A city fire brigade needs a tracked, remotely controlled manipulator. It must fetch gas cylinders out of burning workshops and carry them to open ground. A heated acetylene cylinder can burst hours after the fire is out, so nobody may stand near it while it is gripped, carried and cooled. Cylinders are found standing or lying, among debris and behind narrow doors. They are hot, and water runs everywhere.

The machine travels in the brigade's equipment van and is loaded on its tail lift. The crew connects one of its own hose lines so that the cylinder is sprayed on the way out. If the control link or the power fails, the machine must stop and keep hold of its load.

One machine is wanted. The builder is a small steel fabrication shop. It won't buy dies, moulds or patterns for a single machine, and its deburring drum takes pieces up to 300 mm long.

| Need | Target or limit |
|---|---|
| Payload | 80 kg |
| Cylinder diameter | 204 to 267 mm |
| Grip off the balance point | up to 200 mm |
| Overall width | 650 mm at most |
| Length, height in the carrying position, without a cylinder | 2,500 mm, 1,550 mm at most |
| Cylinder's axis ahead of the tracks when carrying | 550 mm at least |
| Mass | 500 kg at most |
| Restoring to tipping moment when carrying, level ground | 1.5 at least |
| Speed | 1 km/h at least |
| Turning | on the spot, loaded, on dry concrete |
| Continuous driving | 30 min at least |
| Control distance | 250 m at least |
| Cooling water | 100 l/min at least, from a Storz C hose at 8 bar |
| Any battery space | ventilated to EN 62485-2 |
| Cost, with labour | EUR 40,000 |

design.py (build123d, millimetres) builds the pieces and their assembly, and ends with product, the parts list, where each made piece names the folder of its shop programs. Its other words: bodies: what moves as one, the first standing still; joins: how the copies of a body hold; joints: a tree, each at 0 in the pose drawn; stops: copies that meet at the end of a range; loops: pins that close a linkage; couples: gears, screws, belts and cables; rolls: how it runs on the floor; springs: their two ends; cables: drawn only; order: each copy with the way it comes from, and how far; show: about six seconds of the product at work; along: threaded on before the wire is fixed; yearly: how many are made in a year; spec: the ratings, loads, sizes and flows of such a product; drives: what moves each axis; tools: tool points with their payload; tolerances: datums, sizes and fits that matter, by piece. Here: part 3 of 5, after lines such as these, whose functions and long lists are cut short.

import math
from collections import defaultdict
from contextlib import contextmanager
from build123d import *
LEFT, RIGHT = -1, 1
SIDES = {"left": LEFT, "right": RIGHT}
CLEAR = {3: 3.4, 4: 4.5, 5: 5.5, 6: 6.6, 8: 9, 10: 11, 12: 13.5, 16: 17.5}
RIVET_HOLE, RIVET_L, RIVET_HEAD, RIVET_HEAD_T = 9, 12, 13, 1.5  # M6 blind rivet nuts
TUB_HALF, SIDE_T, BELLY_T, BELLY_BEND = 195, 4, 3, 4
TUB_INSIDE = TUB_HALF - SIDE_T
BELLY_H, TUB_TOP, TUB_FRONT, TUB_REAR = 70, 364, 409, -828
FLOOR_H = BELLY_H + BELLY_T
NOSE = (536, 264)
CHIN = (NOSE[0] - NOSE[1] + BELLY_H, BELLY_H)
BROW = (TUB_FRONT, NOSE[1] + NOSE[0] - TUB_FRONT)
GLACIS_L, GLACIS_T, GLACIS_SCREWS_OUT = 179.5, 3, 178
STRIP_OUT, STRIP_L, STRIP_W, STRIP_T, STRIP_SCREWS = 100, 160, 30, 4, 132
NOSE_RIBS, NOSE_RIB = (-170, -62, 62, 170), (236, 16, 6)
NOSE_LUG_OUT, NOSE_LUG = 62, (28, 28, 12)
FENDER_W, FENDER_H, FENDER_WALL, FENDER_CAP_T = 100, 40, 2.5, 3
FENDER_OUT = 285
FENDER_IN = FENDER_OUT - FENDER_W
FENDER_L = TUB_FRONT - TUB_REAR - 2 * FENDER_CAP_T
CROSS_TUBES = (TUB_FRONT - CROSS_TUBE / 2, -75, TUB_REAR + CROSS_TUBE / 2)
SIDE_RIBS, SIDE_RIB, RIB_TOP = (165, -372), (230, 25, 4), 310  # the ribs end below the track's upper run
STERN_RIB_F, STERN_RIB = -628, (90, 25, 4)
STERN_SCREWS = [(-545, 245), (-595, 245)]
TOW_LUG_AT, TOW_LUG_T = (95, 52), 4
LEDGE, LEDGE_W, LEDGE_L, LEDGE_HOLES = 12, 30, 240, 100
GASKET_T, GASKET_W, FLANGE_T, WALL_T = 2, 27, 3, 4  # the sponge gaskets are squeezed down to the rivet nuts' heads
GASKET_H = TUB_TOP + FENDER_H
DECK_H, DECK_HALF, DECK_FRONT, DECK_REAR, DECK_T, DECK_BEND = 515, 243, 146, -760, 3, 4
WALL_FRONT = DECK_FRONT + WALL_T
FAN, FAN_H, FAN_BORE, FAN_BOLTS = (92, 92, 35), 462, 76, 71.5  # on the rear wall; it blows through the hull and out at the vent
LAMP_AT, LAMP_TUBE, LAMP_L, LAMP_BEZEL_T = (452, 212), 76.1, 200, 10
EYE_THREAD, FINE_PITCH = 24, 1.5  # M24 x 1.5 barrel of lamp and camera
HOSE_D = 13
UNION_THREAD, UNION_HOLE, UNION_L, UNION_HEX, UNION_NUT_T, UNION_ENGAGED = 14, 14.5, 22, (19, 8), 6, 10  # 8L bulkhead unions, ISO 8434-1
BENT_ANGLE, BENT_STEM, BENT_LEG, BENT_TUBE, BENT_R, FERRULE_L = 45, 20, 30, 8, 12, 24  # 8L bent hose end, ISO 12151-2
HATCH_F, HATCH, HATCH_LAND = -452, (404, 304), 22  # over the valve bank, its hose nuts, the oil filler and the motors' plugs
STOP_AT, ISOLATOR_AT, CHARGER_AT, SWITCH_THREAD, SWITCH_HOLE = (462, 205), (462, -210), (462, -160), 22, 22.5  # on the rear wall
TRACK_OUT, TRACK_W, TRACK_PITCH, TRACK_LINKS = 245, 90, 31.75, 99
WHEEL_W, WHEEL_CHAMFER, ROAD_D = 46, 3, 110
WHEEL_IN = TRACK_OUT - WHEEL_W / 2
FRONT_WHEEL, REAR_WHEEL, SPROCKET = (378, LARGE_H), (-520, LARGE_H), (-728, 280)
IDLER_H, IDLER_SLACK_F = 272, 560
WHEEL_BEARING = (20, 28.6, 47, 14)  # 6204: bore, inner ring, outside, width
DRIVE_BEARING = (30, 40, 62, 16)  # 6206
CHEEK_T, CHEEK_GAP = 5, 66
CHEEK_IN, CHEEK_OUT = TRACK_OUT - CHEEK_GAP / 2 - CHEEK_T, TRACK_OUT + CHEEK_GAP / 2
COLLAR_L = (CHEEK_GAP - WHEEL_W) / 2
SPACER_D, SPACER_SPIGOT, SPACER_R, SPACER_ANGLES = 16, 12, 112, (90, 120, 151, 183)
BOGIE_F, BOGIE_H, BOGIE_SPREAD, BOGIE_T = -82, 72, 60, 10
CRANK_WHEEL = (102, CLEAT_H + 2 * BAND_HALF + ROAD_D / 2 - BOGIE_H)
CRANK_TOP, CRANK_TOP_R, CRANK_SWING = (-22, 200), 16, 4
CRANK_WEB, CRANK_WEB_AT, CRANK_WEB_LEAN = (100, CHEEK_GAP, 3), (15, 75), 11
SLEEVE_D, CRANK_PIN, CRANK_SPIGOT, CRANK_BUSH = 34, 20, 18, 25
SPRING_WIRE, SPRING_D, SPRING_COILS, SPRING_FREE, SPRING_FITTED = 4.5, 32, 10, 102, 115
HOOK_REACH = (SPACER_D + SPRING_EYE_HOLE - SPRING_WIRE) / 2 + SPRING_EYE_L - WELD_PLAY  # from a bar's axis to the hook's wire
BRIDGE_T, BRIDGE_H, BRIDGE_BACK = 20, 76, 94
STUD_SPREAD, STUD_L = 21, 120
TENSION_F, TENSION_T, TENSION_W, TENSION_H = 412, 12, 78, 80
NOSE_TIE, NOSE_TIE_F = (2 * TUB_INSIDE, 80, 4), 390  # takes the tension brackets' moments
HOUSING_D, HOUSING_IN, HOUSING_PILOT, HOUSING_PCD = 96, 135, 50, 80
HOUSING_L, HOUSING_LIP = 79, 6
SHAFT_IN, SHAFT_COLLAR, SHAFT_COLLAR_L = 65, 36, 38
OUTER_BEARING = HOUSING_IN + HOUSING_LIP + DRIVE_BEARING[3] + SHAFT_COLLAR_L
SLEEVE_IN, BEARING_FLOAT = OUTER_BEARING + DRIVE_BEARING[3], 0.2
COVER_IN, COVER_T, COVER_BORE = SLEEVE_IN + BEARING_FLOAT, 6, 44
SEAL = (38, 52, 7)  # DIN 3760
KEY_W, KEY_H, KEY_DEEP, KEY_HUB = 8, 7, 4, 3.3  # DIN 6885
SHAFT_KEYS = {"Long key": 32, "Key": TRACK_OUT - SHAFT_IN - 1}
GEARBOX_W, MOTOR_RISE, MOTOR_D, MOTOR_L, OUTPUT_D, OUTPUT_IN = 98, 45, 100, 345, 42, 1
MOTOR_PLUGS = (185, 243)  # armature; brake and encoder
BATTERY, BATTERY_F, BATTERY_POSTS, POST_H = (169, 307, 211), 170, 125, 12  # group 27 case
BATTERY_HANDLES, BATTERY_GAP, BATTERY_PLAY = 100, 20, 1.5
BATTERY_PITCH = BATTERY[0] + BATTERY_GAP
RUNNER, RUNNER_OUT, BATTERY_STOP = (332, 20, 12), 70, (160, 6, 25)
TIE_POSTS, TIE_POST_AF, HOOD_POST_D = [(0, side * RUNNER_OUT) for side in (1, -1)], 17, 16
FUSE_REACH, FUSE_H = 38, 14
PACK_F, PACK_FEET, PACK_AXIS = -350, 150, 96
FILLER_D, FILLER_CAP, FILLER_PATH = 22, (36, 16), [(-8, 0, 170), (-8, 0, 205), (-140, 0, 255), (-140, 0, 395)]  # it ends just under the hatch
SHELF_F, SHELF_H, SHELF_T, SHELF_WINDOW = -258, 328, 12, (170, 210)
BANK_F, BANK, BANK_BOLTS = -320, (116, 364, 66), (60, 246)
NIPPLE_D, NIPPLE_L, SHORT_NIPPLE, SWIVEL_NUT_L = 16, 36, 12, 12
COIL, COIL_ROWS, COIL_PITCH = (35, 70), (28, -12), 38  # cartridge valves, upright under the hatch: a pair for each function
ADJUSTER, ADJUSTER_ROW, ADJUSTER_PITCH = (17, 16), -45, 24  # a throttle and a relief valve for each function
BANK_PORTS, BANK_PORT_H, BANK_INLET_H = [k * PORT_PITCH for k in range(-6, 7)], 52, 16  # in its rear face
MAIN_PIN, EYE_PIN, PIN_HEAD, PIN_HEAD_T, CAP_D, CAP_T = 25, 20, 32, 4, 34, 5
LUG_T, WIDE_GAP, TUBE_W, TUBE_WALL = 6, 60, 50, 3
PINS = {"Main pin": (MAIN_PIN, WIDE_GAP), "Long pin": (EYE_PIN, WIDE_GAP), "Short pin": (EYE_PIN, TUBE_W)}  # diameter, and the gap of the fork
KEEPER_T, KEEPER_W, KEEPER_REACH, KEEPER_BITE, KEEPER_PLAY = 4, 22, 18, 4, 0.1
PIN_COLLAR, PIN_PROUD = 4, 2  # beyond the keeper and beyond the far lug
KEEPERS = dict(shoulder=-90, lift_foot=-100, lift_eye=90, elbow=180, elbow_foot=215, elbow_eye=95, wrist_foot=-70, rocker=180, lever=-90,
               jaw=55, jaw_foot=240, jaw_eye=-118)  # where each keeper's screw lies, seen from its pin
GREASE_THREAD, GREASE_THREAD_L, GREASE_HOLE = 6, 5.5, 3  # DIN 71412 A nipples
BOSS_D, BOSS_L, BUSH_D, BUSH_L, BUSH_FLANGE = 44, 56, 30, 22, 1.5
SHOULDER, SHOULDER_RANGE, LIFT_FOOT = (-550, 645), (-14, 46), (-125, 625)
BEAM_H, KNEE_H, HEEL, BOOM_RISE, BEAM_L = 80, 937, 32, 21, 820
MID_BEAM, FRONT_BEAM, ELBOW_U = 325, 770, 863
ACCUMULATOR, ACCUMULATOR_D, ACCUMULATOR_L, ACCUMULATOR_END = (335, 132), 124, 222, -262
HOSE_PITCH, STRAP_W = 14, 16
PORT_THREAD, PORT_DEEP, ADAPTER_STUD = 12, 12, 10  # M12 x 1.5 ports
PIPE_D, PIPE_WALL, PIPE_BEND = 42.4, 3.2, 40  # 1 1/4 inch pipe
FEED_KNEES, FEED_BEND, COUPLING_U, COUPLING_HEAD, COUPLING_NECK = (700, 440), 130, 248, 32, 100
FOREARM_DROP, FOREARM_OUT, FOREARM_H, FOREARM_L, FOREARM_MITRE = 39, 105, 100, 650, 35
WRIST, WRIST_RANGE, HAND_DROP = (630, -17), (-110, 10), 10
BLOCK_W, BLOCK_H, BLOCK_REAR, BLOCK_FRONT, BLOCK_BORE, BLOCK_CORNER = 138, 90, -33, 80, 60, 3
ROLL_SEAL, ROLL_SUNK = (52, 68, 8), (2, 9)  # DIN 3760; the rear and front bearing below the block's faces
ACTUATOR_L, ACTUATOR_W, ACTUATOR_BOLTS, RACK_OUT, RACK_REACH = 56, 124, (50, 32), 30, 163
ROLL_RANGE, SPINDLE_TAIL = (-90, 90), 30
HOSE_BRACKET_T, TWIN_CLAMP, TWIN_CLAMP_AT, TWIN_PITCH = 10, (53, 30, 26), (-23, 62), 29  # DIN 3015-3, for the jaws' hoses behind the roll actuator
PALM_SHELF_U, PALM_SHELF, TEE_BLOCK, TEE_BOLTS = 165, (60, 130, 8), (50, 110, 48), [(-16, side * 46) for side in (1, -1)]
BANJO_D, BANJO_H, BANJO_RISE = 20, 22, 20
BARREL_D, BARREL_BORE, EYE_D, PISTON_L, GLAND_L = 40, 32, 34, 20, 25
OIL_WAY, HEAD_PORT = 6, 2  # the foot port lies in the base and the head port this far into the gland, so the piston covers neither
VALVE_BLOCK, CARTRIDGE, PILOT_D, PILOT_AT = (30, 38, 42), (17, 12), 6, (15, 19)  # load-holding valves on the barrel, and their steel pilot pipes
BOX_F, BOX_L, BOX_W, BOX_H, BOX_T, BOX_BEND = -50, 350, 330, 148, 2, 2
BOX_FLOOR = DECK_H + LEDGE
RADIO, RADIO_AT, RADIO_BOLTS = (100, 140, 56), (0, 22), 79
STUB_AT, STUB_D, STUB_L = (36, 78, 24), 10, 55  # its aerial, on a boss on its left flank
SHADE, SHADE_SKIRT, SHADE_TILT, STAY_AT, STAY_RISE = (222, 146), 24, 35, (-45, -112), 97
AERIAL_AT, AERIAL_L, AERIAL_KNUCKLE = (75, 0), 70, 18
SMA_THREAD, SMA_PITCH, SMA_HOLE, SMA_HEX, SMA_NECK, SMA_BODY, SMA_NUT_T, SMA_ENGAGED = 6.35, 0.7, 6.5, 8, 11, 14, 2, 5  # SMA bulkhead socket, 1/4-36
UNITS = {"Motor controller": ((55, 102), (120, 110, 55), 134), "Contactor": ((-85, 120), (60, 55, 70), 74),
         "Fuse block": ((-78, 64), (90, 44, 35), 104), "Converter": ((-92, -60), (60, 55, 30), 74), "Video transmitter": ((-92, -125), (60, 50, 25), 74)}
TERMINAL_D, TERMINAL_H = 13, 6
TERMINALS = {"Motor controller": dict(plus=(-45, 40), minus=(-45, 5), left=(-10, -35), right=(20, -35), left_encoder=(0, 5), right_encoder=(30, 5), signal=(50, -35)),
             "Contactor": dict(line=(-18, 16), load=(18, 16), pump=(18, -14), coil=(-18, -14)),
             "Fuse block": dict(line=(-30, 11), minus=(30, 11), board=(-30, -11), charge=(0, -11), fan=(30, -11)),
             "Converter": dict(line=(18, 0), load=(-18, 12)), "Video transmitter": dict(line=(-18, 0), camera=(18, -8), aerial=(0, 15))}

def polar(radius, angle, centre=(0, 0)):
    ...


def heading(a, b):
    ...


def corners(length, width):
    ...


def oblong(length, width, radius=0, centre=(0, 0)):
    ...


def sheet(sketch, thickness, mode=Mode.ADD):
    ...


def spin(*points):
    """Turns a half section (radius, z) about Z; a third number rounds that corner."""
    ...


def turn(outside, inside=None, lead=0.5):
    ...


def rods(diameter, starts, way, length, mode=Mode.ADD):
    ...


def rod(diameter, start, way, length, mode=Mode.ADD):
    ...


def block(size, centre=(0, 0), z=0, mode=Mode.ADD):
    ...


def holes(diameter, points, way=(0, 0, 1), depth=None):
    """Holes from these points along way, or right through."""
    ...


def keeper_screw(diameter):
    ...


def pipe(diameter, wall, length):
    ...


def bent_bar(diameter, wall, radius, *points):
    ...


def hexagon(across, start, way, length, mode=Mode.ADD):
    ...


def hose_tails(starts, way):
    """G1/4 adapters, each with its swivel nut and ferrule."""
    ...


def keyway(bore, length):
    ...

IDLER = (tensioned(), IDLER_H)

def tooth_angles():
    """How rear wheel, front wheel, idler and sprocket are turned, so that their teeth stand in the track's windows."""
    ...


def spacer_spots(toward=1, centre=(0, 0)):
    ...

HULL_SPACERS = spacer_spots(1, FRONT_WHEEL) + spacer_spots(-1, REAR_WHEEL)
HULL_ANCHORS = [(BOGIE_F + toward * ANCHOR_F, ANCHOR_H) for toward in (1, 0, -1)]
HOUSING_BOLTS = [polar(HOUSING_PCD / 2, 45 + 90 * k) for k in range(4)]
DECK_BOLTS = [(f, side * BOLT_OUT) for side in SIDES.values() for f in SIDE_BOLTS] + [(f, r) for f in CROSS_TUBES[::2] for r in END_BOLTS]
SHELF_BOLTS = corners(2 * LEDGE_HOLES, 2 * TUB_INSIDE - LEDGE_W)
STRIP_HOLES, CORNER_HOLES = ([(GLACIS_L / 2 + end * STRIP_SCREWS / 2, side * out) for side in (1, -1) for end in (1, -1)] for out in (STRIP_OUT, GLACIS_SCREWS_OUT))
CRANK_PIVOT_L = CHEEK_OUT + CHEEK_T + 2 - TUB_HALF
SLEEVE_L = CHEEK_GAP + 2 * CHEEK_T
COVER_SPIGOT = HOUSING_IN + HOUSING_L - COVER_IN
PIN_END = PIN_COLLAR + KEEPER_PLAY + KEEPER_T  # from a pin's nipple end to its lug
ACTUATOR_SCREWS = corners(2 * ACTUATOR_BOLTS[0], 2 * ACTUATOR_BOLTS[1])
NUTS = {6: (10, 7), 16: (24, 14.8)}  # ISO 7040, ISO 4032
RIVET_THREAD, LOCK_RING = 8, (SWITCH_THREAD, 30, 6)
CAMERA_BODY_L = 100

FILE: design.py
def make_rivet_nut():  # without the bulge that setting raises behind the wall
    with BuildPart() as part:
        rod(RIVET_HEAD, (0, 0, 0), (0, 0, 1), RIVET_HEAD_T)
        rod(RIVET_HOLE, (0, 0, 0), (0, 0, -1), RIVET_L)
        holes(6, [(0, 0)])
        holes(CLEAR[6], [(0, 0, RIVET_HEAD_T)], (0, 0, -1), RIVET_HEAD_T + RIVET_L - RIVET_THREAD)
    return part.part


def make_gearmotor():
    """Z is the output's axis; the motor points to +X."""
    with BuildPart() as part:
        sheet(oblong(112, 150, 12, (0, 18)), GEARBOX_W)
        rod(HOUSING_PILOT - 0.1, (0, 0, -3), (0, 0, 1), GEARBOX_W + 6)
        rod(MOTOR_D - 4, (50, MOTOR_RISE, GEARBOX_W / 2), (1, 0, 0), 230)
        rod(MOTOR_D - 16, (50, MOTOR_RISE, GEARBOX_W / 2), (1, 0, 0), MOTOR_L - 50)
        rods(NIPPLE_D, [(x, MOTOR_RISE, GEARBOX_W / 2) for x in MOTOR_PLUGS], (0, 1, 0), MOTOR_D / 2 + 4)
        holes(DRIVE_BEARING[0] + 8, [(0, 0)])
        holes(OUTPUT_D + 0.1, [(0, 0, OUTPUT_IN - 0.1)], depth=GEARBOX_W - 2 * OUTPUT_IN + 0.2)
        holes(8, HOUSING_BOLTS)
    return part.part


def keyed_sleeve(outside, bore, length):
    with BuildPart() as part:
        pipe(outside, (outside - bore) / 2, length)
        keyway(bore, length)
    return part.part


def make_gearmotor_output():
    return keyed_sleeve(OUTPUT_D, DRIVE_BEARING[0], GEARBOX_W - 2 * OUTPUT_IN)


def make_battery():
    posts = [(0, end * BATTERY_POSTS, BATTERY[2] + POST_H) for end in (1, -1)]
    with BuildPart() as part:
        block(BATTERY)
        rods(18, posts, (0, 0, -1), POST_H)
        holes(8, posts, (0, 0, -1), POST_H + 4)
        for end in (1, -1):
            block((130, 14, 34), (0, end * BATTERY_HANDLES), BATTERY[2])
            block((106, 14, 26), (0, end * BATTERY_HANDLES), BATTERY[2], Mode.SUBTRACT)
    return part.part


def make_main_fuse():
    """Its tab lies on the battery's plus post."""
    with BuildPart() as part:
        block((40, 20, 3), (10, 0))
        block((40, 22, FUSE_H + POST_H), (FUSE_REACH, 0), -POST_H)
        rod(TERMINAL_D, (FUSE_REACH, 0, FUSE_H), (0, 0, 1), TERMINAL_H)
        holes(8.4, [(0, 0)])
    return part.part


def make_fan():
    """Z points out of the hull; it draws through a filter mat behind the slots."""
    with BuildPart() as part:
        sheet(oblong(*FAN[:2], 6), FAN[2])
        holes(FAN_BORE, [(0, 0, 0)], depth=FAN[2] - 3)
        for k in range(-3, 4):
            block((48 if abs(k) == 3 else 60, 6, FAN[2]), (0, 9 * k), mode=Mode.SUBTRACT)
        rod(32, (0, 0, 0), (0, 0, 1), FAN[2])
        holes(CLEAR[4], corners(FAN_BOLTS, FAN_BOLTS))
    return part.part


PACK_BLOCK = PACK_AXIS + 50
PACK_PORTS = [(-72, r, PACK_BLOCK) for r in (-25, 25)]
PACK_TERMINALS = dict(plus=(-125, -22), relay=(-165, -22), minus=(-205, -22))
PACK_RELAY_H = PACK_AXIS + 70


def make_power_pack():
    with BuildPart() as part:
        block((2 * PACK_FEET + LEDGE_W, LEDGE_L, 6))
        rod(176, (-20, 0, PACK_AXIS), (1, 0, 0), 265)
        bent_bar(FILLER_D, 0, 40, *FILLER_PATH)
        rod(FILLER_CAP[0], FILLER_PATH[-1], (0, 0, 1), FILLER_CAP[1])
        block((64, 130, PACK_BLOCK), (-52, 0))
        block((120, 70, PACK_RELAY_H - PACK_AXIS), (-165, 0), PACK_AXIS)
        rods(TERMINAL_D, [(*spot, PACK_RELAY_H) for spot in PACK_TERMINALS.values()], (0, 0, 1), TERMINAL_H)
        rod(115, (-80, 0, PACK_AXIS), (-1, 0, 0), 175)
        holes(CLEAR[8], corners(2 * PACK_FEET, 2 * LEDGE_HOLES))
        hose_tails(PACK_PORTS, (0, 0, 1))
    return part.part


BANK_INLETS = [(-BANK[0] / 2, left, BANK_INLET_H) for _, left, _ in PACK_PORTS]
*BANK_COILS, BANK_SOCKET = [(f, (k - 2.5) * COIL_PITCH) for k in range(6) for f in COIL_ROWS[::-1]]  # the last coil is the dump valve's


def make_valve_bank():
    """Coils, adjusters, socket and bolts are all reached from above."""
    with BuildPart() as part:
        block(BANK)
        rods(COIL[0], [(*spot, BANK[2]) for spot in (*BANK_COILS, BANK_SOCKET)], (0, 0, 1), COIL[1])
        for spot in BANK_COILS:
            hexagon(ADJUSTER[0], (*spot, BANK[2] + COIL[1]), (0, 0, 1), 8)
        for spot in [(ADJUSTER_ROW, (k - 4.5) * ADJUSTER_PITCH, BANK[2]) for k in range(10)]:
            hexagon(ADJUSTER[0], spot, (0, 0, 1), ADJUSTER[1])
            rod(8, spot, (0, 0, 1), 2 * ADJUSTER[1])
        hose_tails([(-BANK[0] / 2, r, BANK_PORT_H) for r in BANK_PORTS], (-1, 0, 0))
        rods(NIPPLE_D, BANK_INLETS, (-1, 0, 0), SHORT_NIPPLE)
        holes(CLEAR[8], corners(*BANK_BOLTS))
    return part.part


def make_bulkhead_union():
    """With the nut and ferrule of the hose above the deck."""
    with BuildPart() as part:
        hexagon(UNION_HEX[0], (0, 0, 0), (0, 0, 1), UNION_HEX[1])
        rod(UNION_THREAD, (0, 0, 0), (0, 0, -1), UNION_L)
        hose_tails([(0, 0, UNION_HEX[1])], (0, 0, 1))
    return part.part


def make_thin_nut(size, across, height):
    with BuildPart() as part:
        hexagon(across, (0, 0, 0), (0, 0, 1), height)
        holes(size, [(0, 0)])
    return part.part


def make_hose_end():
    with BuildPart() as part:
        hose_tails([(0, 0, 0)], (0, 0, 1))
        holes(UNION_THREAD, [(0, 0, 0)], depth=UNION_ENGAGED)
    return part.part


BENT_TAIL = Vector(BENT_STEM, 0), Vector(*polar(1, BENT_ANGLE))

def make_bent_hose_end():
    """Its swivel nut lies along X, and it bends toward Y."""
    corner, tail = BENT_TAIL
    with BuildPart() as part:
        bent_bar(BENT_TUBE, 0, BENT_R, (0, 0), corner, corner + tail * BENT_LEG / 2)
        hexagon(NIPPLE_D + 1, (0, 0, 0), (1, 0, 0), SWIVEL_NUT_L)
        rod(NIPPLE_D, corner + tail * BENT_LEG, -tail, FERRULE_L)
        holes(UNION_THREAD, [(0, 0, 0)], (1, 0, 0), UNION_ENGAGED)
    return part.part


def port_places(kind):
    return kind["port"], kind["barrel"] - GLAND_L + HEAD_PORT


def cylinder_ports(kind):
    """Root and way of the hose tails at a cylinder's foot and head."""
    side = Vector(kind["side"])
    return [(Vector(x + tail * valve * VALVE_BLOCK[0] / 2, 0, 0) + side * kind["reach"], Vector(tail, 0, 0) if tail else side)
            for x, tail, valve in zip(port_places(kind), kind["tails"], kind["valves"])]


def holding_valves(kind):
    """A load-holding valve right on a port of the barrel, with steel pipes to the other port."""
    frame, (length, width, height), (foot, head) = Plane((0, 0, 0), (1, 0, 0), kind["side"]), VALVE_BLOCK, port_places(kind)
    for x, tail, valve in zip((foot, head), kind["tails"], kind["valves"]):
        high = min(height, kind["reach"] + 12 * abs(tail) + 2) if valve else PILOT_AT[1] + PILOT_D - 1
        with Locations(frame.location * Pos(x, 0, high / 2)):
            Box(length if valve else 2 * PILOT_D, width, high)
        if valve:
            hexagon(CARTRIDGE[0], frame.from_local_coords((x, 0, BARREL_D / 2 + 11)), (-tail or -1, 0, 0), length / 2 + CARTRIDGE[1])
    rods(PILOT_D, [frame.from_local_coords((foot, side * PILOT_AT[0], PILOT_AT[1])) for side in (1, -1)], (1, 0, 0), head - foot)


def make_barrel(kind):
    head = kind["barrel"] - GLAND_L
    with BuildPart() as part:
        rod(BARREL_D, (EYE_D / 2 - 2, 0, 0), (1, 0, 0), kind["barrel"] - EYE_D / 2 + 2)
        rod(EYE_D, (0, 0, -kind["foot"] / 2), (0, 0, 1), kind["foot"])
        for start, way in cylinder_ports(kind):
            rod(NIPPLE_D + 2, (start.X, 0, 0), kind["side"], kind["reach"] + 10 * abs(way.X))
            if way.X:
                hose_tails([start], way)
            else:  # a bare adapter, for a bent hose end
                hexagon(UNION_HEX[0], start, way, UNION_HEX[1])
                rod(UNION_THREAD, start, way, UNION_HEX[1] + UNION_ENGAGED)
        holding_valves(kind)
        holes(EYE_PIN, [(0, 0)])
        holes(BARREL_BORE, [(head, 0, 0)], (-1, 0, 0), kind["stroke"] + PISTON_L)
        holes(kind["rod"] + 0.1, [(head, 0, 0)], (1, 0, 0), GLAND_L)
        holes(OIL_WAY, [(x, 0, 0) for x in port_places(kind)], kind["side"], BARREL_D / 2 + 2)
        holes(OIL_WAY + 2, [(kind["port"] - OIL_WAY, 0, 0)], (1, 0, 0), head - kind["port"])
    return part.part


def make_piston_rod(kind):
    length = kind["closed"] - kind["barrel"] + GLAND_L + kind["stroke"] + PISTON_L
    with BuildPart() as part:
        rod(kind["rod"], (0, 0, 0), (-1, 0, 0), length)
        rod(BARREL_BORE - 0.1, (-length, 0, 0), (1, 0, 0), PISTON_L)
        rod(EYE_D, (0, 0, -kind["eye"] / 2), (0, 0, 1), kind["eye"])
        holes(EYE_PIN, [(0, 0)])
    return part.part


RACK_PORTS = [(RACK_OUT + 16, RACK_REACH - 14, -18), (RACK_OUT - 12, 20 - RACK_REACH, -18)]


def make_roll_actuator():
    """Z runs forward from its rear face, X to the left."""
    middle = ACTUATOR_L / 2
    with BuildPart() as part:
        sheet(oblong(ACTUATOR_W, BLOCK_H, 6), ACTUATOR_L)
        rod(BARREL_D, (RACK_OUT, -RACK_REACH + 1, middle), (0, 1, 0), 2 * RACK_REACH - 2)
        rods(6, [(RACK_OUT + x, -RACK_REACH - 6, middle + z) for x, z in corners(40, 40)], (0, 1, 0), 2 * RACK_REACH + 12)
        for end, (x, y, z) in zip((1, -1), RACK_PORTS):
            block((52, 28, 52), (RACK_OUT, end * (RACK_REACH - 14)), 2)
            block((20, 20, 12 - z), (x, y), z - 10)
            hose_tails([(x, y, z)], (0, -end, 0))
            hexagon(CARTRIDGE[0] - 1, (x, y, z), (0, end, 0), 20)
        holes(48.1, [(0, 0)])
        holes(CLEAR[8], ACTUATOR_SCREWS)
    return part.part


def make_roll_pinion():
    return keyed_sleeve(48, SPINDLE_TAIL, ACTUATOR_L + ROLL_SUNK[0])


def make_hose_adapter():
    with BuildPart() as part:
        rod(PORT_THREAD, (0, 0, 0), (0, 0, -1), ADAPTER_STUD)
        hose_tails([(0, 0, 0)], (0, 0, 1))
    return part.part


def make_hose_strap():
    """It squeezes three hoses that run along Z."""
    with BuildPart() as part:
        with BuildSketch():
            SlotOverall(2 * HOSE_PITCH + HOSE_D + 1, HOSE_D + 1)
            SlotOverall(2 * HOSE_PITCH + HOSE_D - 1, HOSE_D - 1, mode=Mode.SUBTRACT)
        extrude(amount=STRAP_W / 2, both=True)
        rod(12, (-10, HOSE_D / 2 + 6, 0), (1, 0, 0), 20)
    return part.part


TEE_OUTLETS = {(left, end): (12, left * out, left * angle) for left in (1, -1) for end, (out, angle) in enumerate(((14, 0), (42, 90)))}  # place and heading of each banjo
TEE_INLETS = [(-14, left, 180) for left in (28, 2)]
TEE_PORTS = [*TEE_OUTLETS.values(), *TEE_INLETS]
BANJO_TAIL = (0, 0, BANJO_H / 2), Vector(1, 0, 0).rotate(Axis.Y, -BANJO_RISE)


def make_tee_block():  # without its two galleries
    with BuildPart() as part:
        block(TEE_BLOCK)
        holes(PORT_THREAD, [(x, y, TEE_BLOCK[2]) for x, y, _ in TEE_PORTS], (0, 0, -1), PORT_DEEP)
        holes(CLEAR[6], TEE_BOLTS)
    return part.part


def make_banjo():
    with BuildPart() as part:
        rod(PORT_THREAD, (0, 0, 0), (0, 0, -1), ADAPTER_STUD)
        rod(BANJO_D, (0, 0, 0), (0, 0, 1), BANJO_H)
        hexagon(NIPPLE_D + 1, (0, 0, BANJO_H), (0, 0, 1), 6)
        rod(NIPPLE_D - 1, *BANJO_TAIL, NIPPLE_L)
    return part.part


def make_twin_clamp():  # both halves and the cover plate as one
    with BuildPart() as part:
        sheet(oblong(*TWIN_CLAMP[:2], 3), TWIN_CLAMP[2])
        holes(HOSE_D, [(side * TWIN_PITCH / 2, 0, TWIN_CLAMP[2] / 2) for side in (1, -1)], (0, 1, 0))
        holes(CLEAR[8], [(0, 0)])
    return part.part


def make_accumulator():
    radius = ACCUMULATOR_D / 2
    with BuildPart() as part:
        spin((0, -5), (8, -5), (8, 0), (radius, 0, 4), (radius, 24), (radius - 1.5, 26), (radius, 28), (radius, ACCUMULATOR_L, 25), (NIPPLE_D / 2, ACCUMULATOR_L), (NIPPLE_D / 2, ACCUMULATOR_L + 24), (0, ACCUMULATOR_L + 24))
    return part.part


def make_pipe_elbow():
    """Its mouths lie at (R, 0) and (0, R)."""
    with BuildPart() as part:
        with BuildSketch(Plane.XZ) as section:
            with Locations((PIPE_BEND, 0)):
                Circle(PIPE_D / 2 + 2)
        revolve(section.sketch, Axis.Z, 90)
        rod(PIPE_D + 10, (PIPE_BEND, 0, 0), (0, 1, 0), 8)
        rod(PIPE_D + 10, (0, PIPE_BEND, 0), (1, 0, 0), 8)
        with BuildSketch(Plane.XZ) as water:
            with Locations((PIPE_BEND, 0)):
                Circle(PIPE_D / 2 - PIPE_WALL)
        revolve(water.sketch, Axis.Z, 90, mode=Mode.SUBTRACT)
    return part.part


def make_water_coupling():
    with BuildPart() as part:
        turn([(98, COUPLING_HEAD), (PIPE_D, COUPLING_HEAD + COUPLING_NECK)], [(PIPE_D - 2 * PIPE_WALL, COUPLING_HEAD + COUPLING_NECK)], 1)
    return part.part


def make_lamp():
    with BuildPart() as part:
        rod(EYE_THREAD, (0, 0, 0), (0, 0, -1), 50)
        spin((0, 0), (18, 0), (18, 5), (14, 5), (13, 3), (0, 3))
    return part.part


def make_camera():
    with BuildPart() as part:
        rod(42, (0, 0, 0), (0, 0, -1), CAMERA_BODY_L)
        spin((0, 0), (EYE_THREAD / 2, 0), (EYE_THREAD / 2, 10), (10, 10), (9, 7), (0, 7))
    return part.part


def make_switch(head, height):
    with BuildPart() as part:
        rod(SWITCH_THREAD, (0, 0, 0), (0, 0, -1), 45)
        spin((0, 0), (15, 0), (15, height - 12), (head / 2, height - 12), (head / 2, height, 6), (0, height))
    return part.part


def make_unit(name):
    _, size, span = UNITS[name]
    with BuildPart() as part:
        block(size)
        block((span + 12, 20, 3))
        rods(TERMINAL_D, [(*spot, size[2]) for spot in TERMINALS[name].values()], (0, 0, 1), TERMINAL_H)
        holes(CLEAR[4], [(end * span / 2, 0) for end in (1, -1)])
    return part.part


def make_radio():
    with BuildPart() as part:
        sheet(oblong(*RADIO[:2], 8), RADIO[2])
        fillet(part.edges().group_by(Axis.Z)[-1], 4)
        with BuildSketch(Plane.XY.offset(RADIO[2] - 18)) as seam:
            RectangleRounded(*RADIO[:2], 8)
            RectangleRounded(RADIO[0] - 3, RADIO[1] - 3, 6.5, mode=Mode.SUBTRACT)
        sheet(seam.sketch, 1.5, Mode.SUBTRACT)
        block((24, 2 * RADIO_BOLTS + 14, 3))
        block((STUB_D + 2, 2 * STUB_D, STUB_D), STUB_AT[:2], STUB_AT[2] - STUB_D)
        rod(SMA_THREAD, STUB_AT, (0, 0, 1), SMA_ENGAGED)
        holes(CLEAR[5], [(0, side * RADIO_BOLTS) for side in (1, -1)])
    return part.part


def make_stub_aerial():
    with BuildPart() as part:
        spin((0, SMA_ENGAGED), (SMA_THREAD / 2, SMA_ENGAGED), (SMA_THREAD / 2, 0), (STUB_D / 2, 0), (STUB_D / 2 - 1, STUB_L, 3), (0, STUB_L))
    return part.part


def make_aerial_socket():
    """The lead's screen ends on its shell; the core runs on to the whip in a PTFE sleeve."""
    with BuildPart() as part:
        rod(SMA_THREAD, (0, 0, -SMA_BODY), (0, 0, 1), SMA_BODY + SMA_NECK)
        hexagon(SMA_HEX + 2, (0, 0, 0), (0, 0, -1), SMA_NUT_T)
        holes(1.3, [(0, 0, SMA_NECK)], (0, 0, -1), 3)
    return part.part


def make_aerial():
    """Its plug stands square on the plate; the whip is set upright at the knuckle."""
    upright = Plane((0, 0, AERIAL_KNUCKLE), z_dir=Vector(0, 0, 1).rotate(Axis.X, SHADE_TILT))
    with BuildPart() as part:
        spin((0, SMA_ENGAGED), (SMA_THREAD / 2, SMA_ENGAGED), (SMA_THREAD / 2, 0), (5, 0), (5, 10), (3, AERIAL_KNUCKLE), (0, AERIAL_KNUCKLE))
        rod(3, upright.origin, upright.z_dir, AERIAL_L)
        for z, radius in ((0, 5), (AERIAL_L, 3)):
            with Locations(upright.offset(z)):
                Sphere(radius)
    return part.part


# ---------------------------------------------------------------- frames: X forward, Y up, Z to the right

HULL = Plane((0, 0, 0), x_dir=(0, -1, 0), z_dir=(-1, 0, 0)).location
BEAM = HULL * Pos(SHOULDER[0], KNEE_H) * Rot(0, 0, BOOM_RISE)
FOREARM = BEAM * Pos(ELBOW_U, 0) * Rot(0, 0, -BOOM_RISE - FOREARM_DROP)
HAND = FOREARM * Pos(*WRIST) * Rot(0, 0, FOREARM_DROP - HAND_DROP)
FLAT = Rot(-90, 0, 0)  # Z up, Y to the left
FRONT = Rot(0, 90, 0)  # Z forward, X to the left
ALONG = FRONT * Rot(0, 0, 90)  # Z forward, X up
FLIP = Rot(180, 0, 0)
PLAN = HAND * FLAT
BOX = HULL * Pos(BOX_F, BOX_FLOOR) * FLAT


def at(frame, spot, r=0, angle=0):
    return frame * Pos(*spot, r) * Rot(0, 0, angle)


def axial(frame, spot, r, way, angle=0):
    """A piece that starts at r and points to the right (way 1) or left (-1)."""
    return at(frame, spot, r, angle) * Rot(0 if way > 0 else 180, 0, 0)


def centred(frame, spot, r, width, angle=0, facing=1):
    """A piece whose middle plane lies at r; facing -1 turns it front to back."""
    return at(frame, spot, r, angle) * Rot(0, 0 if facing > 0 else 180, 0) * Pos(0, 0, -width / 2)


def point(frame, *place):
    return tuple(round(v, 4) for v in (frame * Pos(*place)).position)


def way(frame, *direction):
    return tuple(round(v, 6) for v in ((frame * Pos(*direction)).position - frame.position).normalized())


def seen_from(frame, other, spot):
    return tuple((frame.inverse() * other * Pos(*spot)).position)[:2]


UP, DOWN, FORE, AFT = way(HULL, 0, 1, 0), way(HULL, 0, -1, 0), way(HULL, 1, 0, 0), way(HULL, -1, 0, 0)
ACROSS = way(HULL, 0, 0, 1)
OUT = {side: way(HULL, 0, 0, side) for side in (LEFT, RIGHT)}


# ---------------------------------------------------------------- the build, step by step

places, bodies, joins, joints, loops, couples, stops, springs, drives = defaultdict(list), defaultdict(list), [], [], [], [], [], [], []
order = []
benches = [order]
screws = {}


def add_copy(name, place, body, **joined):
    places[name].append(place)
    copy = f"{name}-{len(places[name])}"
    bodies[body].append(copy)
    for kind, others in joined.items():
        joins.extend([copy, other, kind] for other in ([others] if isinstance(others, str) else others))
    return copy


def step(copies, source, travel):
    """source: the way that the copies come from, or several moves from their place outward."""
    if not benches[-1]:
        benches[-1].append({"put": copies})
    else:
        benches[-1].append({"put": copies, "path": source} if isinstance(source, list) else {"put": copies, "from": source, "travel": travel})


def put(name, place, body, source=None, travel=150, **joined):
    """One copy, which comes along its own Z unless a source is given."""
    copy = add_copy(name, place, body, **joined)
    step([copy], source or way(place, 0, 0, 1), travel)
    return copy


def back(place):
    return way(place, 0, 0, -1)


def moves(*legs):
    return [[round(length * v, 4) for v in direction] for direction, length in legs]


@contextmanager
def group(name, source, travel=400):
    """What is put together on a bench first."""
    benches.append([])
    yield
    bench = benches.pop()
    benches[-1].append({"group": name, "steps": bench})
    if len(benches[-1]) == 1:
        benches[-1].append({"put": ["@" + name]})
    else:
        step(["@" + name], source, travel)


def screw(standard, size, length, spots, body, aside=None):
    """Every screw without a lock nut is set with thread-locker. aside: the way that the screws come from, where there is no room along their axis."""
    name, axis = f"{SCREW_NAMES[standard]} M{size}x{length}", way(spots[0], 0, 0, 1)
    screws[name] = (standard, size, length)
    step([add_copy(name, place, body) for place in spots], moves((axis, length + 1), (aside, 300)) if aside else axis, length + 10)


SCREW_NAMES = {"ISO4017": "Hex bolt", "ISO4762": "Cap screw", "ISO7380": "Button screw", "ISO10642": "Countersunk screw", "ROD": "Stud"}


def on(place, spots, z):
    return [place * Pos(*spot, z) for spot in spots]


def hinge(name, parent, frame, spot, r=0, travel=None, **more):
    joints.append({"name": name, "type": "hinge", "on": parent, "moves": name, "at": point(frame, *spot, r), "axis": way(frame, 0, 0, 1), **({"range": travel} if travel else {}), **more})


def bearing(size, place, inner_body, outer_body, source, shaft=None, seat=None):
    inner = add_copy(f"Inner ring {size}", place, inner_body, **({"press": shaft} if shaft else {}))
    outer = add_copy(f"Outer ring {size}", place, outer_body, **({"press": seat} if seat else {}))
    step([inner, outer], source, 200)
    return inner, outer


def cap(place, body):
    put("Pin cap", place, body, travel=30)
    screw("ISO10642", 8, 20, [place * Pos(0, 0, CAP_T)], body)


def nipple(place, body, *onward):
    put("Grease nipple", place, body, moves((way(place, 0, 0, 1), 2 * GREASE_THREAD_L), *onward))


def pin(name, frame, spot, r, side, keeper, body, turned=0, aside=None):
    """A pivot pin through a fork whose middle lies at r. It goes in, is locked and is greased from one side."""
    diameter, gap = PINS[name]
    face = axial(frame, spot, r + side * (gap / 2 + LUG_T), side, KEEPERS[keeper] + turned)
    end, outward, onward = face * Pos(0, 0, PIN_END), way(face, 0, 0, 1), [(aside, 300)] * bool(aside)
    put(name, end * FLIP, body, moves((outward, gap + 2 * LUG_T + PIN_PROUD + 2), *onward))
    put("Keeper", face * Pos(diameter / 2 - KEEPER_BITE, 0), body, moves((way(face, 1, 0, 0), KEEPER_BITE + 1), (outward, 30), *onward))
    screw("ISO4017", 6, 10, [face * Pos(keeper_screw(diameter), 0, KEEPER_T)], body, aside)
    nipple(end, body, *onward)


def gland(place, wall, nut_way=None):
    put("Gland M16", place, "hull", travel=30)
    put("Gland nut", place * Pos(0, 0, -wall) * FLIP, "hull", nut_way, 12)


def clinch(size, spots, wall, onto):
    """Self-clinching nuts behind the sheet that these screws go through."""
    for place in spots:
        put(f"Clinch nut M{size}", place * Pos(0, 0, -wall) * FLIP, "hull", travel=10, press=onto)


def rivet_nuts(spots, body, onto):
    for place, wall in zip(spots, onto):
        put("Rivet nut", place, body, travel=RIVET_L + 5, crimp=wall)


def spring_eye(spot, r, toward, body, bar):
    put("Spring eye", at(HULL, spot, r, 90 - 90 * toward) * Pos(SPACER_D / 2, -CHEEK_T / 2) * FLAT, body, way(HULL, toward, 0, 0), 30, weld=bar)


def fork(name, frame, spot, r, gap, body, onto, angle=0, source=None):
    """Two like lugs, gap apart, welded on."""
    return [put(name, centred(frame, spot, r + side * (gap + LUG_T) / 2, LUG_T, angle), body, source or way(frame, 0, 0, side), 40, weld=onto) for side in (-1, 1)]


def bush(name, frame, spot, r, length, body, seat):
    for side in (-1, 1):
        place = axial(frame, spot, r + side * (length / 2 + BUSH_FLANGE), -side)
        put(name, place, body, back(place), 30, press=seat)


def boss(frame, spot, r, body, tube, name="Boss"):
    return put(name, centred(frame, spot, r, BOSS_L), body, way(frame, 0, 0, math.copysign(1, r)), 70, weld=tube)


def cylinder(name, label, kind, frame, foot, eye, r, parent, child, source):
    """A cylinder from a foot on the parent to an eye on the child."""
    length, place = math.dist(foot, eye), at(frame, foot, r, heading(foot, eye))
    barrel, piston = add_copy(f"{label} barrel", place, f"{name} barrel"), add_copy(f"{label} rod", place * Pos(length, 0), f"{name} rod")
    step([barrel, piston], source, 200)
    hinge(f"{name} barrel", parent, frame, foot, r)
    joints.append({"name": f"{name} rod", "type": "slide", "on": f"{name} barrel", "moves": f"{name} rod", "at": point(place, length, 0, 0), "axis": way(place, 1, 0, 0)})
    loops.append({"between": [f"{name} rod", child], "at": point(frame, *eye, r), "axis": way(frame, 0, 0, 1)})
    ports[name] = [(f"{name} barrel", point(place, *(start + tail * NIPPLE_L)), way(place, *tail)) for start, tail in cylinder_ports(kind)]
    return [barrel, piston]


def hydraulic(joint, by, rated, peak, speed):
    """Torques at 140 bar less the seals' friction: rated on the shortest lever of the range, peak on the longest."""
    drives.append({"joint": joint, "by": by, "rated": rated, "peak": peak, "speed": speed, "brake": True})


ports = {}


def weld_tub():
    belly = put("Belly", centred(HULL, (0, 0), 0, 2 * TUB_INSIDE), "hull")
    walls = {side: put("Hull side", centred(HULL, (0, 0), side * (TUB_HALF - SIDE_T / 2), SIDE_T), "hull", OUT[side], weld=belly) for side in OUT}
    put("Nose tie", at(HULL, (NOSE_TIE_F, IDLER_H - NOSE_TIE[2] / 2)) * FLAT * Rot(0, 0, 90), "hull", UP, weld=list(walls.values()))
    clear = BATTERY_PLAY + BATTERY_STOP[1] / 2  # the nose tie stops the batteries in front
    put("Battery stop", BATTERY_BAY * Pos(-(BATTERY_PITCH + BATTERY[0]) / 2 - clear, 0) * Rot(0, 0, 90), "hull", UP, 400, weld=belly)
    for place in on(BATTERY_BAY, corners(BATTERY[0], BATTERY[1] + 2 * clear), 0):
        put("Battery stop", place, "hull", UP, 400, weld=belly)
    for place in on(BATTERY_BAY, TIE_POSTS, 0):
        put("Battery runner", place, "hull", UP, 400, weld=belly)
    for f in (PACK_F + PACK_FEET, PACK_F - PACK_FEET):
        put("Ledge", at(HULL, (f, FLOOR_H)) * FLAT * Rot(0, 0, 90), "hull", UP, 400, weld=belly)
    for side, wall in walls.items():
        put("Ledge", at(HULL, (SHELF_F, SHELF_H - LEDGE), side * (TUB_INSIDE - LEDGE_W / 2)) * FLAT, "hull", UP, weld=wall)
    fenders, middle = [], TUB_TOP + FENDER_H / 2
    for side, wall in walls.items():
        centre = at(HULL, ((TUB_FRONT + TUB_REAR) / 2, middle), side * (FENDER_OUT - FENDER_W / 2))
        fenders.append(put("Fender", centre * Rot(0, -90 * side, 0) * Pos(0, 0, -FENDER_L / 2), "hull", UP, weld=wall))
        put("Deck shim", at(HULL, ((DECK_FRONT + DECK_REAR) / 2, GASKET_H), side * DECK_HALF) * FLAT, "hull", UP, weld=fenders[-1])
        for end in (1, -1):
            put("Fender cap", centre * Rot(0, 90 * end, 0) * Pos(0, 0, FENDER_L / 2), "hull", UP, weld=fenders[-1])
    cross_tubes = {f: put("Cross tube", centred(HULL, (f, middle), 0, 2 * FENDER_IN), "hull", UP, weld=fenders) for f in CROSS_TUBES}
    glacis = at(HULL, NOSE, 0, heading(NOSE, BROW)) * FLAT * FLIP
    put("Glacis", glacis, "hull", weld=[belly, *walls.values(), cross_tubes[CROSS_TUBES[0]]])
    chin = at(HULL, CHIN, 0, heading(CHIN, NOSE)) * FLAT * FLIP
    for r in NOSE_RIBS:
        put("Nose rib", chin * Pos(NOSE_RIB[0] / 2 + 8, r), "hull", weld=belly)
    for side in OUT:
        put("Nose lug", chin * Pos(math.dist(CHIN, NOSE) - NOSE_LUG[0] / 2, side * NOSE_LUG_OUT), "hull", weld=belly)
    stop_posts = {}
    for side, wall in walls.items():
        out = OUT[side]
        for name, f, length in (*[("Side rib", f, SIDE_RIB[0]) for f in SIDE_RIBS], ("Stern rib", STERN_RIB_F, STERN_RIB[0])):
            put(name, axial(HULL, (f, RIB_TOP - length / 2), side * TUB_HALF, side, 90), "hull", weld=wall)
        put("Tow lug", centred(HULL, TOW_LUG_AT, side * (TUB_HALF + TOW_LUG_T / 2), TOW_LUG_T), "hull", out, weld=wall)
        put("Drive housing", axial(HULL, SPROCKET, side * HOUSING_IN, side), "hull", weld=wall)
        for spot in (FRONT_WHEEL, REAR_WHEEL):
            put("Hull axle", axial(HULL, spot, side * TUB_INSIDE, side), "hull", weld=wall)
        posts = [put("Spacer", axial(HULL, spot, side * TUB_INSIDE, side), "hull", weld=wall) for spot in HULL_SPACERS + HULL_ANCHORS]
        outward = Rot(0, -90 * side, 0)
        for spot, post, toward in zip(HULL_ANCHORS[::2], posts[-3::2], (-1, 1)):
            spring_eye(spot, side * TRACK_OUT, toward, "hull", post)
            put("Anchor gusset", at(HULL, (spot[0], spot[1] - SPACER_D / 2), side * TUB_HALF) * outward * Pos(0, 0, -CHEEK_T / 2), "hull", out, weld=[wall, post])
        with group(f"bogie plate {len(places['Bogie plate']) + 1}", out):
            bogie = put("Bogie plate", axial(HULL, (BOGIE_F, BOGIE_H), side * TUB_HALF, 1) * Pos(0, 0, min(side, 0) * BOGIE_T), "hull", weld=wall)
            for toward in (1, -1):
                put("Crank pivot", axial(HULL, (BOGIE_F + toward * BOGIE_SPREAD, BOGIE_H), side * TUB_HALF, side), "hull", weld=bogie)  # bevelled, welded from both faces and dressed flush
        bracket = put("Tension bracket", at(HULL, (TENSION_F + TENSION_T / 2, IDLER_H), side * TUB_HALF) * outward * Pos(0, 0, -TENSION_T / 2), "hull", out, weld=wall)
        put("Anchor gusset", at(HULL, (TENSION_F, IDLER_H), side * TUB_HALF, -90) * outward * Pos(0, 0, -CHEEK_T / 2), "hull", out, weld=[wall, bracket])
        stop_posts[side] = posts[-2]
    for side in (1, -1):
        put("Glacis strip", glacis * Pos(GLACIS_L / 2, side * STRIP_OUT, GLACIS_T), "hull")
    screw("ISO7380", 6, 16, on(glacis, STRIP_HOLES, GLACIS_T + STRIP_T), "hull")
    screw("ISO7380", 6, 12, on(glacis, CORNER_HOLES, GLACIS_T), "hull")
    for place in on(glacis, STRIP_HOLES + CORNER_HOLES, 0):
        put("Nut M6", place * FLIP, "hull", moves((back(place), 125), (AFT, 150), (UP, 400)))
    for side in OUT:
        screw("ISO7380", 6, 12, [axial(HULL, spot, side * TUB_HALF, side) for spot in STERN_SCREWS], "hull")
        for spot in STERN_SCREWS:
            put("Nut M6", axial(HULL, spot, side * TUB_INSIDE, -side), "hull", moves((OUT[-side], 50), (UP, 400)))
    rivet_nuts([at(HULL, (f, GASKET_H), r) * FLAT for f, r in DECK_BOLTS], "hull", [fenders[r > 0] if abs(r) > FENDER_IN else cross_tubes[f] for f, r in DECK_BOLTS])
    return stop_posts


PACK = at(HULL, (PACK_F, FLOOR_H + LEDGE)) * FLAT
BANK_PLACE = at(HULL, (BANK_F, SHELF_H + SHELF_T)) * FLAT
BATTERY_BAY = at(HULL, (BATTERY_F, FLOOR_H)) * FLAT


def fit_drive(label, side):
    body, out, angle = f"{label} sprocket", OUT[side], tooth_angles()[3]
    along = lambda distance: axial(HULL, SPROCKET, side * distance, side, angle)
    case = add_copy("Gearmotor", centred(HULL, SPROCKET, side * (HOUSING_IN - GEARBOX_W / 2), GEARBOX_W), "hull")
    output = add_copy("Gearmotor output", along(HOUSING_IN - GEARBOX_W + OUTPUT_IN), body)
    step([case, output], moves((OUT[-side], 6), (FORE, 10), (UP, 400)), 0)
    key = lambda name: along(SHAFT_IN) * Pos(DRIVE_BEARING[0] / 2 - KEY_DEEP, 0, SHAFT_KEYS[name]) * FRONT
    with group(f"{label} drive shaft", out, 250):
        shaft = put("Drive shaft", along(SHAFT_IN), body)
        bearing(6206, along(HOUSING_IN + HOUSING_LIP), body, "hull", OUT[-side], shaft)
        put("Ring spacer", along(OUTER_BEARING - SHAFT_COLLAR_L), "hull")  # it slides in with the outer rings, between the housing's lip and the cover
        bearing(6206, along(OUTER_BEARING), body, "hull", out, shaft)
        put("Long key", key("Long key"), body, press=shaft)
    put("Seal sleeve", along(SLEEVE_IN), body)
    cover = axial(HULL, SPROCKET, side * COVER_IN, side)
    seat = put("Seal cover", cover, "hull")  # on flange sealant
    put("Shaft seal", cover * Pos(0, 0, COVER_SPIGOT + COVER_T - SEAL[2]), "hull", press=seat)
    screw("ISO4762", 8, 100, on(cover, HOUSING_BOLTS, COVER_SPIGOT + COVER_T), "hull")
    put("Key", key("Key"), body, moves((way(key("Key"), 0, 0, 1), 6), (out, 100)), press=shaft)
    sprocket = put("Sprocket", along(WHEEL_IN), body, press=shaft)
    cap(along(WHEEL_IN + WHEEL_W), body)
    hinge(body, "hull", HULL, SPROCKET, side * TRACK_OUT)
    drives.append({"joint": body, "by": [case, output], "rated": 135, "peak": 270, "speed": 300, "brake": True})
    return sprocket


def fit_wheel(name, body, carrier, spot, side, angle=0, own_axle=True):
    """A wheel with its bearings, on an axle of the hull or one of its own."""
    along = lambda distance: axial(HULL, spot, side * distance, side, angle)
    with group(body, OUT[side], 100):
        wheel = put(name, along(WHEEL_IN), body)
        bearing(6204, along(WHEEL_IN), carrier, body, OUT[-side], seat=wheel)
        put("Bearing spacer", along(WHEEL_IN + WHEEL_BEARING[3]), carrier)
        bearing(6204, along(WHEEL_IN + WHEEL_W - WHEEL_BEARING[3]), carrier, body, OUT[side], seat=wheel)
    if own_axle:
        put("Short axle", along(WHEEL_IN - COLLAR_L), carrier, OUT[-side])
    put("Axle collar", along(WHEEL_IN + WHEEL_W), carrier)
    hinge(body, carrier, HULL, spot, side * TRACK_OUT)
    return wheel


def cheeks(name, spot, side, body, facing=1, **joined):
    return [put(name, centred(HULL, spot, side * (out + CHEEK_T / 2), CHEEK_T, facing=facing), body, OUT[side * outer], **joined) for out, outer in ((CHEEK_IN, -1), (CHEEK_OUT, 1))]


def bolt_axle(spot, side, body):
    for out, outer in ((CHEEK_IN, -1), (CHEEK_OUT + CHEEK_T, 1)):
        screw("ISO4017", 10, 25, [axial(HULL, spot, side * out, side * outer)], body)

def fit_running_gear(label, side, stop_post, sprocket):
    out, angles, wheels, r = OUT[side], tooth_angles(), {}, side * TRACK_OUT
    for end, spot, angle, toward in (("front", FRONT_WHEEL, angles[1], 1), ("rear", REAR_WHEEL, angles[0], -1)):
        wheels[f"{label} {end} wheel"] = fit_wheel("Large wheel", f"{label} {end} wheel", "hull", spot, side, angle, own_axle=False)
        put("Carrier", centred(HULL, spot, side * (CHEEK_OUT + CHEEK_T / 2), CHEEK_T, facing=toward), "hull", out)
        screw("ISO4017", 10, 25, [axial(HULL, spot, side * (CHEEK_OUT + CHEEK_T), side)], "hull")
        screw("ISO4017", 8, 20, [axial(HULL, post, side * (CHEEK_OUT + CHEEK_T), side) for post in spacer_spots(toward, spot)], "hull")
    track = f"Track-{len(places['Track']) + 1}"
    for end, toward in (("front", 1), ("rear", -1)):
        body, pivot = f"{label} {end} crank", (BOGIE_F + toward * BOGIE_SPREAD, BOGIE_H)
        hub, top = [(pivot[0] + toward * f, pivot[1] + h) for f, h in (CRANK_WHEEL, CRANK_TOP)]
        hinge(body, "hull", HULL, pivot, r, sorted((0, toward * CRANK_SWING)))
        with group(body, out):
            tube = centred(HULL, pivot, r, SLEEVE_L, 90 + 60 * toward)
            sleeve = put("Crank sleeve", tube, body)
            plates = cheeks("Crank plate", pivot, side, body, toward, weld=sleeve)
            web = centred(HULL, pivot, r, 0, facing=toward) * Pos(*CRANK_WEB_AT) * Rot(0, 0, 90 + CRANK_WEB_LEAN) * Pos(CRANK_WEB[0] / 2, 0) * FLAT
            put("Crank web", web, body, back(web), weld=plates)
            spring_eye(top, r, toward, body, put("Crank bar", centred(HULL, top, r, SLEEVE_L), body, weld=plates))
            bush("Crank bush", HULL, pivot, r, SLEEVE_L, body, sleeve)
            nipple(tube * Pos(SLEEVE_D / 2, 0, SLEEVE_L / 2) * FRONT, body)
            with group(f"{label} {end} road wheel and axle", way(HULL, toward, 0, 0)):
                wheel = wheels[f"{label} {end} road wheel"] = fit_wheel("Road wheel", f"{label} {end} road wheel", body, hub, side)
            bolt_axle(hub, side, body)
        cap(axial(HULL, pivot, side * (TUB_HALF + CRANK_PIVOT_L), side), "hull")
        place = at(HULL, (top[0] + toward * HOOK_REACH, top[1]), r) * Rot(0, 90 * toward, 0) * Rot(0, 0, 90)
        spring = put("Bogie spring", place, "hull", UP)
        springs.append({"copy": spring, "from": [body, point(place, 0, 0, 0)], "to": ["hull", point(place, 0, 0, SPRING_FITTED)]})
        stops.extend([{"joint": body, "at": toward * CRANK_SWING, "between": [plates[0], stop_post]}, {"joint": body, "at": 0, "between": [wheel, track]}])  # the belt's pull or the ground stops it
    studs = [(0, upper * STUD_SPREAD) for upper in (1, -1)]
    bridge, bracket = at(HULL, (IDLER[0] - BRIDGE_BACK, IDLER_H), r) * FRONT, at(HULL, (TENSION_F, IDLER_H), r) * FRONT
    with group(f"{label} idler fork", FORE):
        yoke = put("Fork bridge", bridge, "hull")
        cheeks("Fork cheek", IDLER, side, "hull", weld=yoke)
        screw("ROD", 16, STUD_L, on(bridge * FLIP, studs, STUD_L - BRIDGE_T + 2), "hull")
        for place in on(bridge * FLIP, studs, 0) + on(bracket * Pos(0, 0, TENSION_T + NUTS[16][1]) * FLIP, studs, 0):
            put("Nut M16", place, "hull")
        with group(f"{label} idler and axle", FORE):
            wheels[f"{label} idler"] = fit_wheel("Idler", f"{label} idler", "hull", IDLER, side, angles[2])
        bolt_axle(IDLER, side, "hull")
    for place in on(bracket * FLIP, studs, 0):
        put("Nut M16", place, "hull", travel=70)
    order.append({"put": [add_copy("Track", at(HULL, (0, 0), r), "hull")], "in_place": "opened"})
    couples.extend({"follows": body, "drive": f"{label} sprocket", "between": [wheel, sprocket], "belt": track} for body, wheel in wheels.items())


def fit_tub():
    stop_posts = weld_tub()
    put("Power pack", PACK, "hull", UP, 400)
    screw("ISO4017", 8, 16, on(PACK, corners(2 * PACK_FEET, 2 * LEDGE_HOLES), 6), "hull")
    for label, side in SIDES.items():
        fit_running_gear(label, side, stop_posts[side], fit_drive(label, side))
    shelf = at(HULL, (SHELF_F, SHELF_H)) * FLAT
    put("Valve shelf", shelf, "hull")
    screw("ISO10642", 8, 30, on(shelf, SHELF_BOLTS, SHELF_T), "hull")
    put("Valve bank", BANK_PLACE, "hull")
    screw("ISO4762", 8, 80, on(BANK_PLACE, corners(*BANK_BOLTS), BANK[2]), "hull")


DECK_TOP = at(HULL, (0, DECK_H)) * FLAT
REAR_WALL = at(HULL, (DECK_REAR - WALL_T, 0)) * FRONT
LAMP = at(HULL, (WALL_FRONT, LAMP_AT[0]), LAMP_AT[1]) * FRONT
HATCH_PLACE = DECK_TOP * Pos(HATCH_F, 0)
SWITCHES = {"Stop button": STOP_AT, "Isolator": ISOLATOR_AT, "Charging socket": CHARGER_AT}
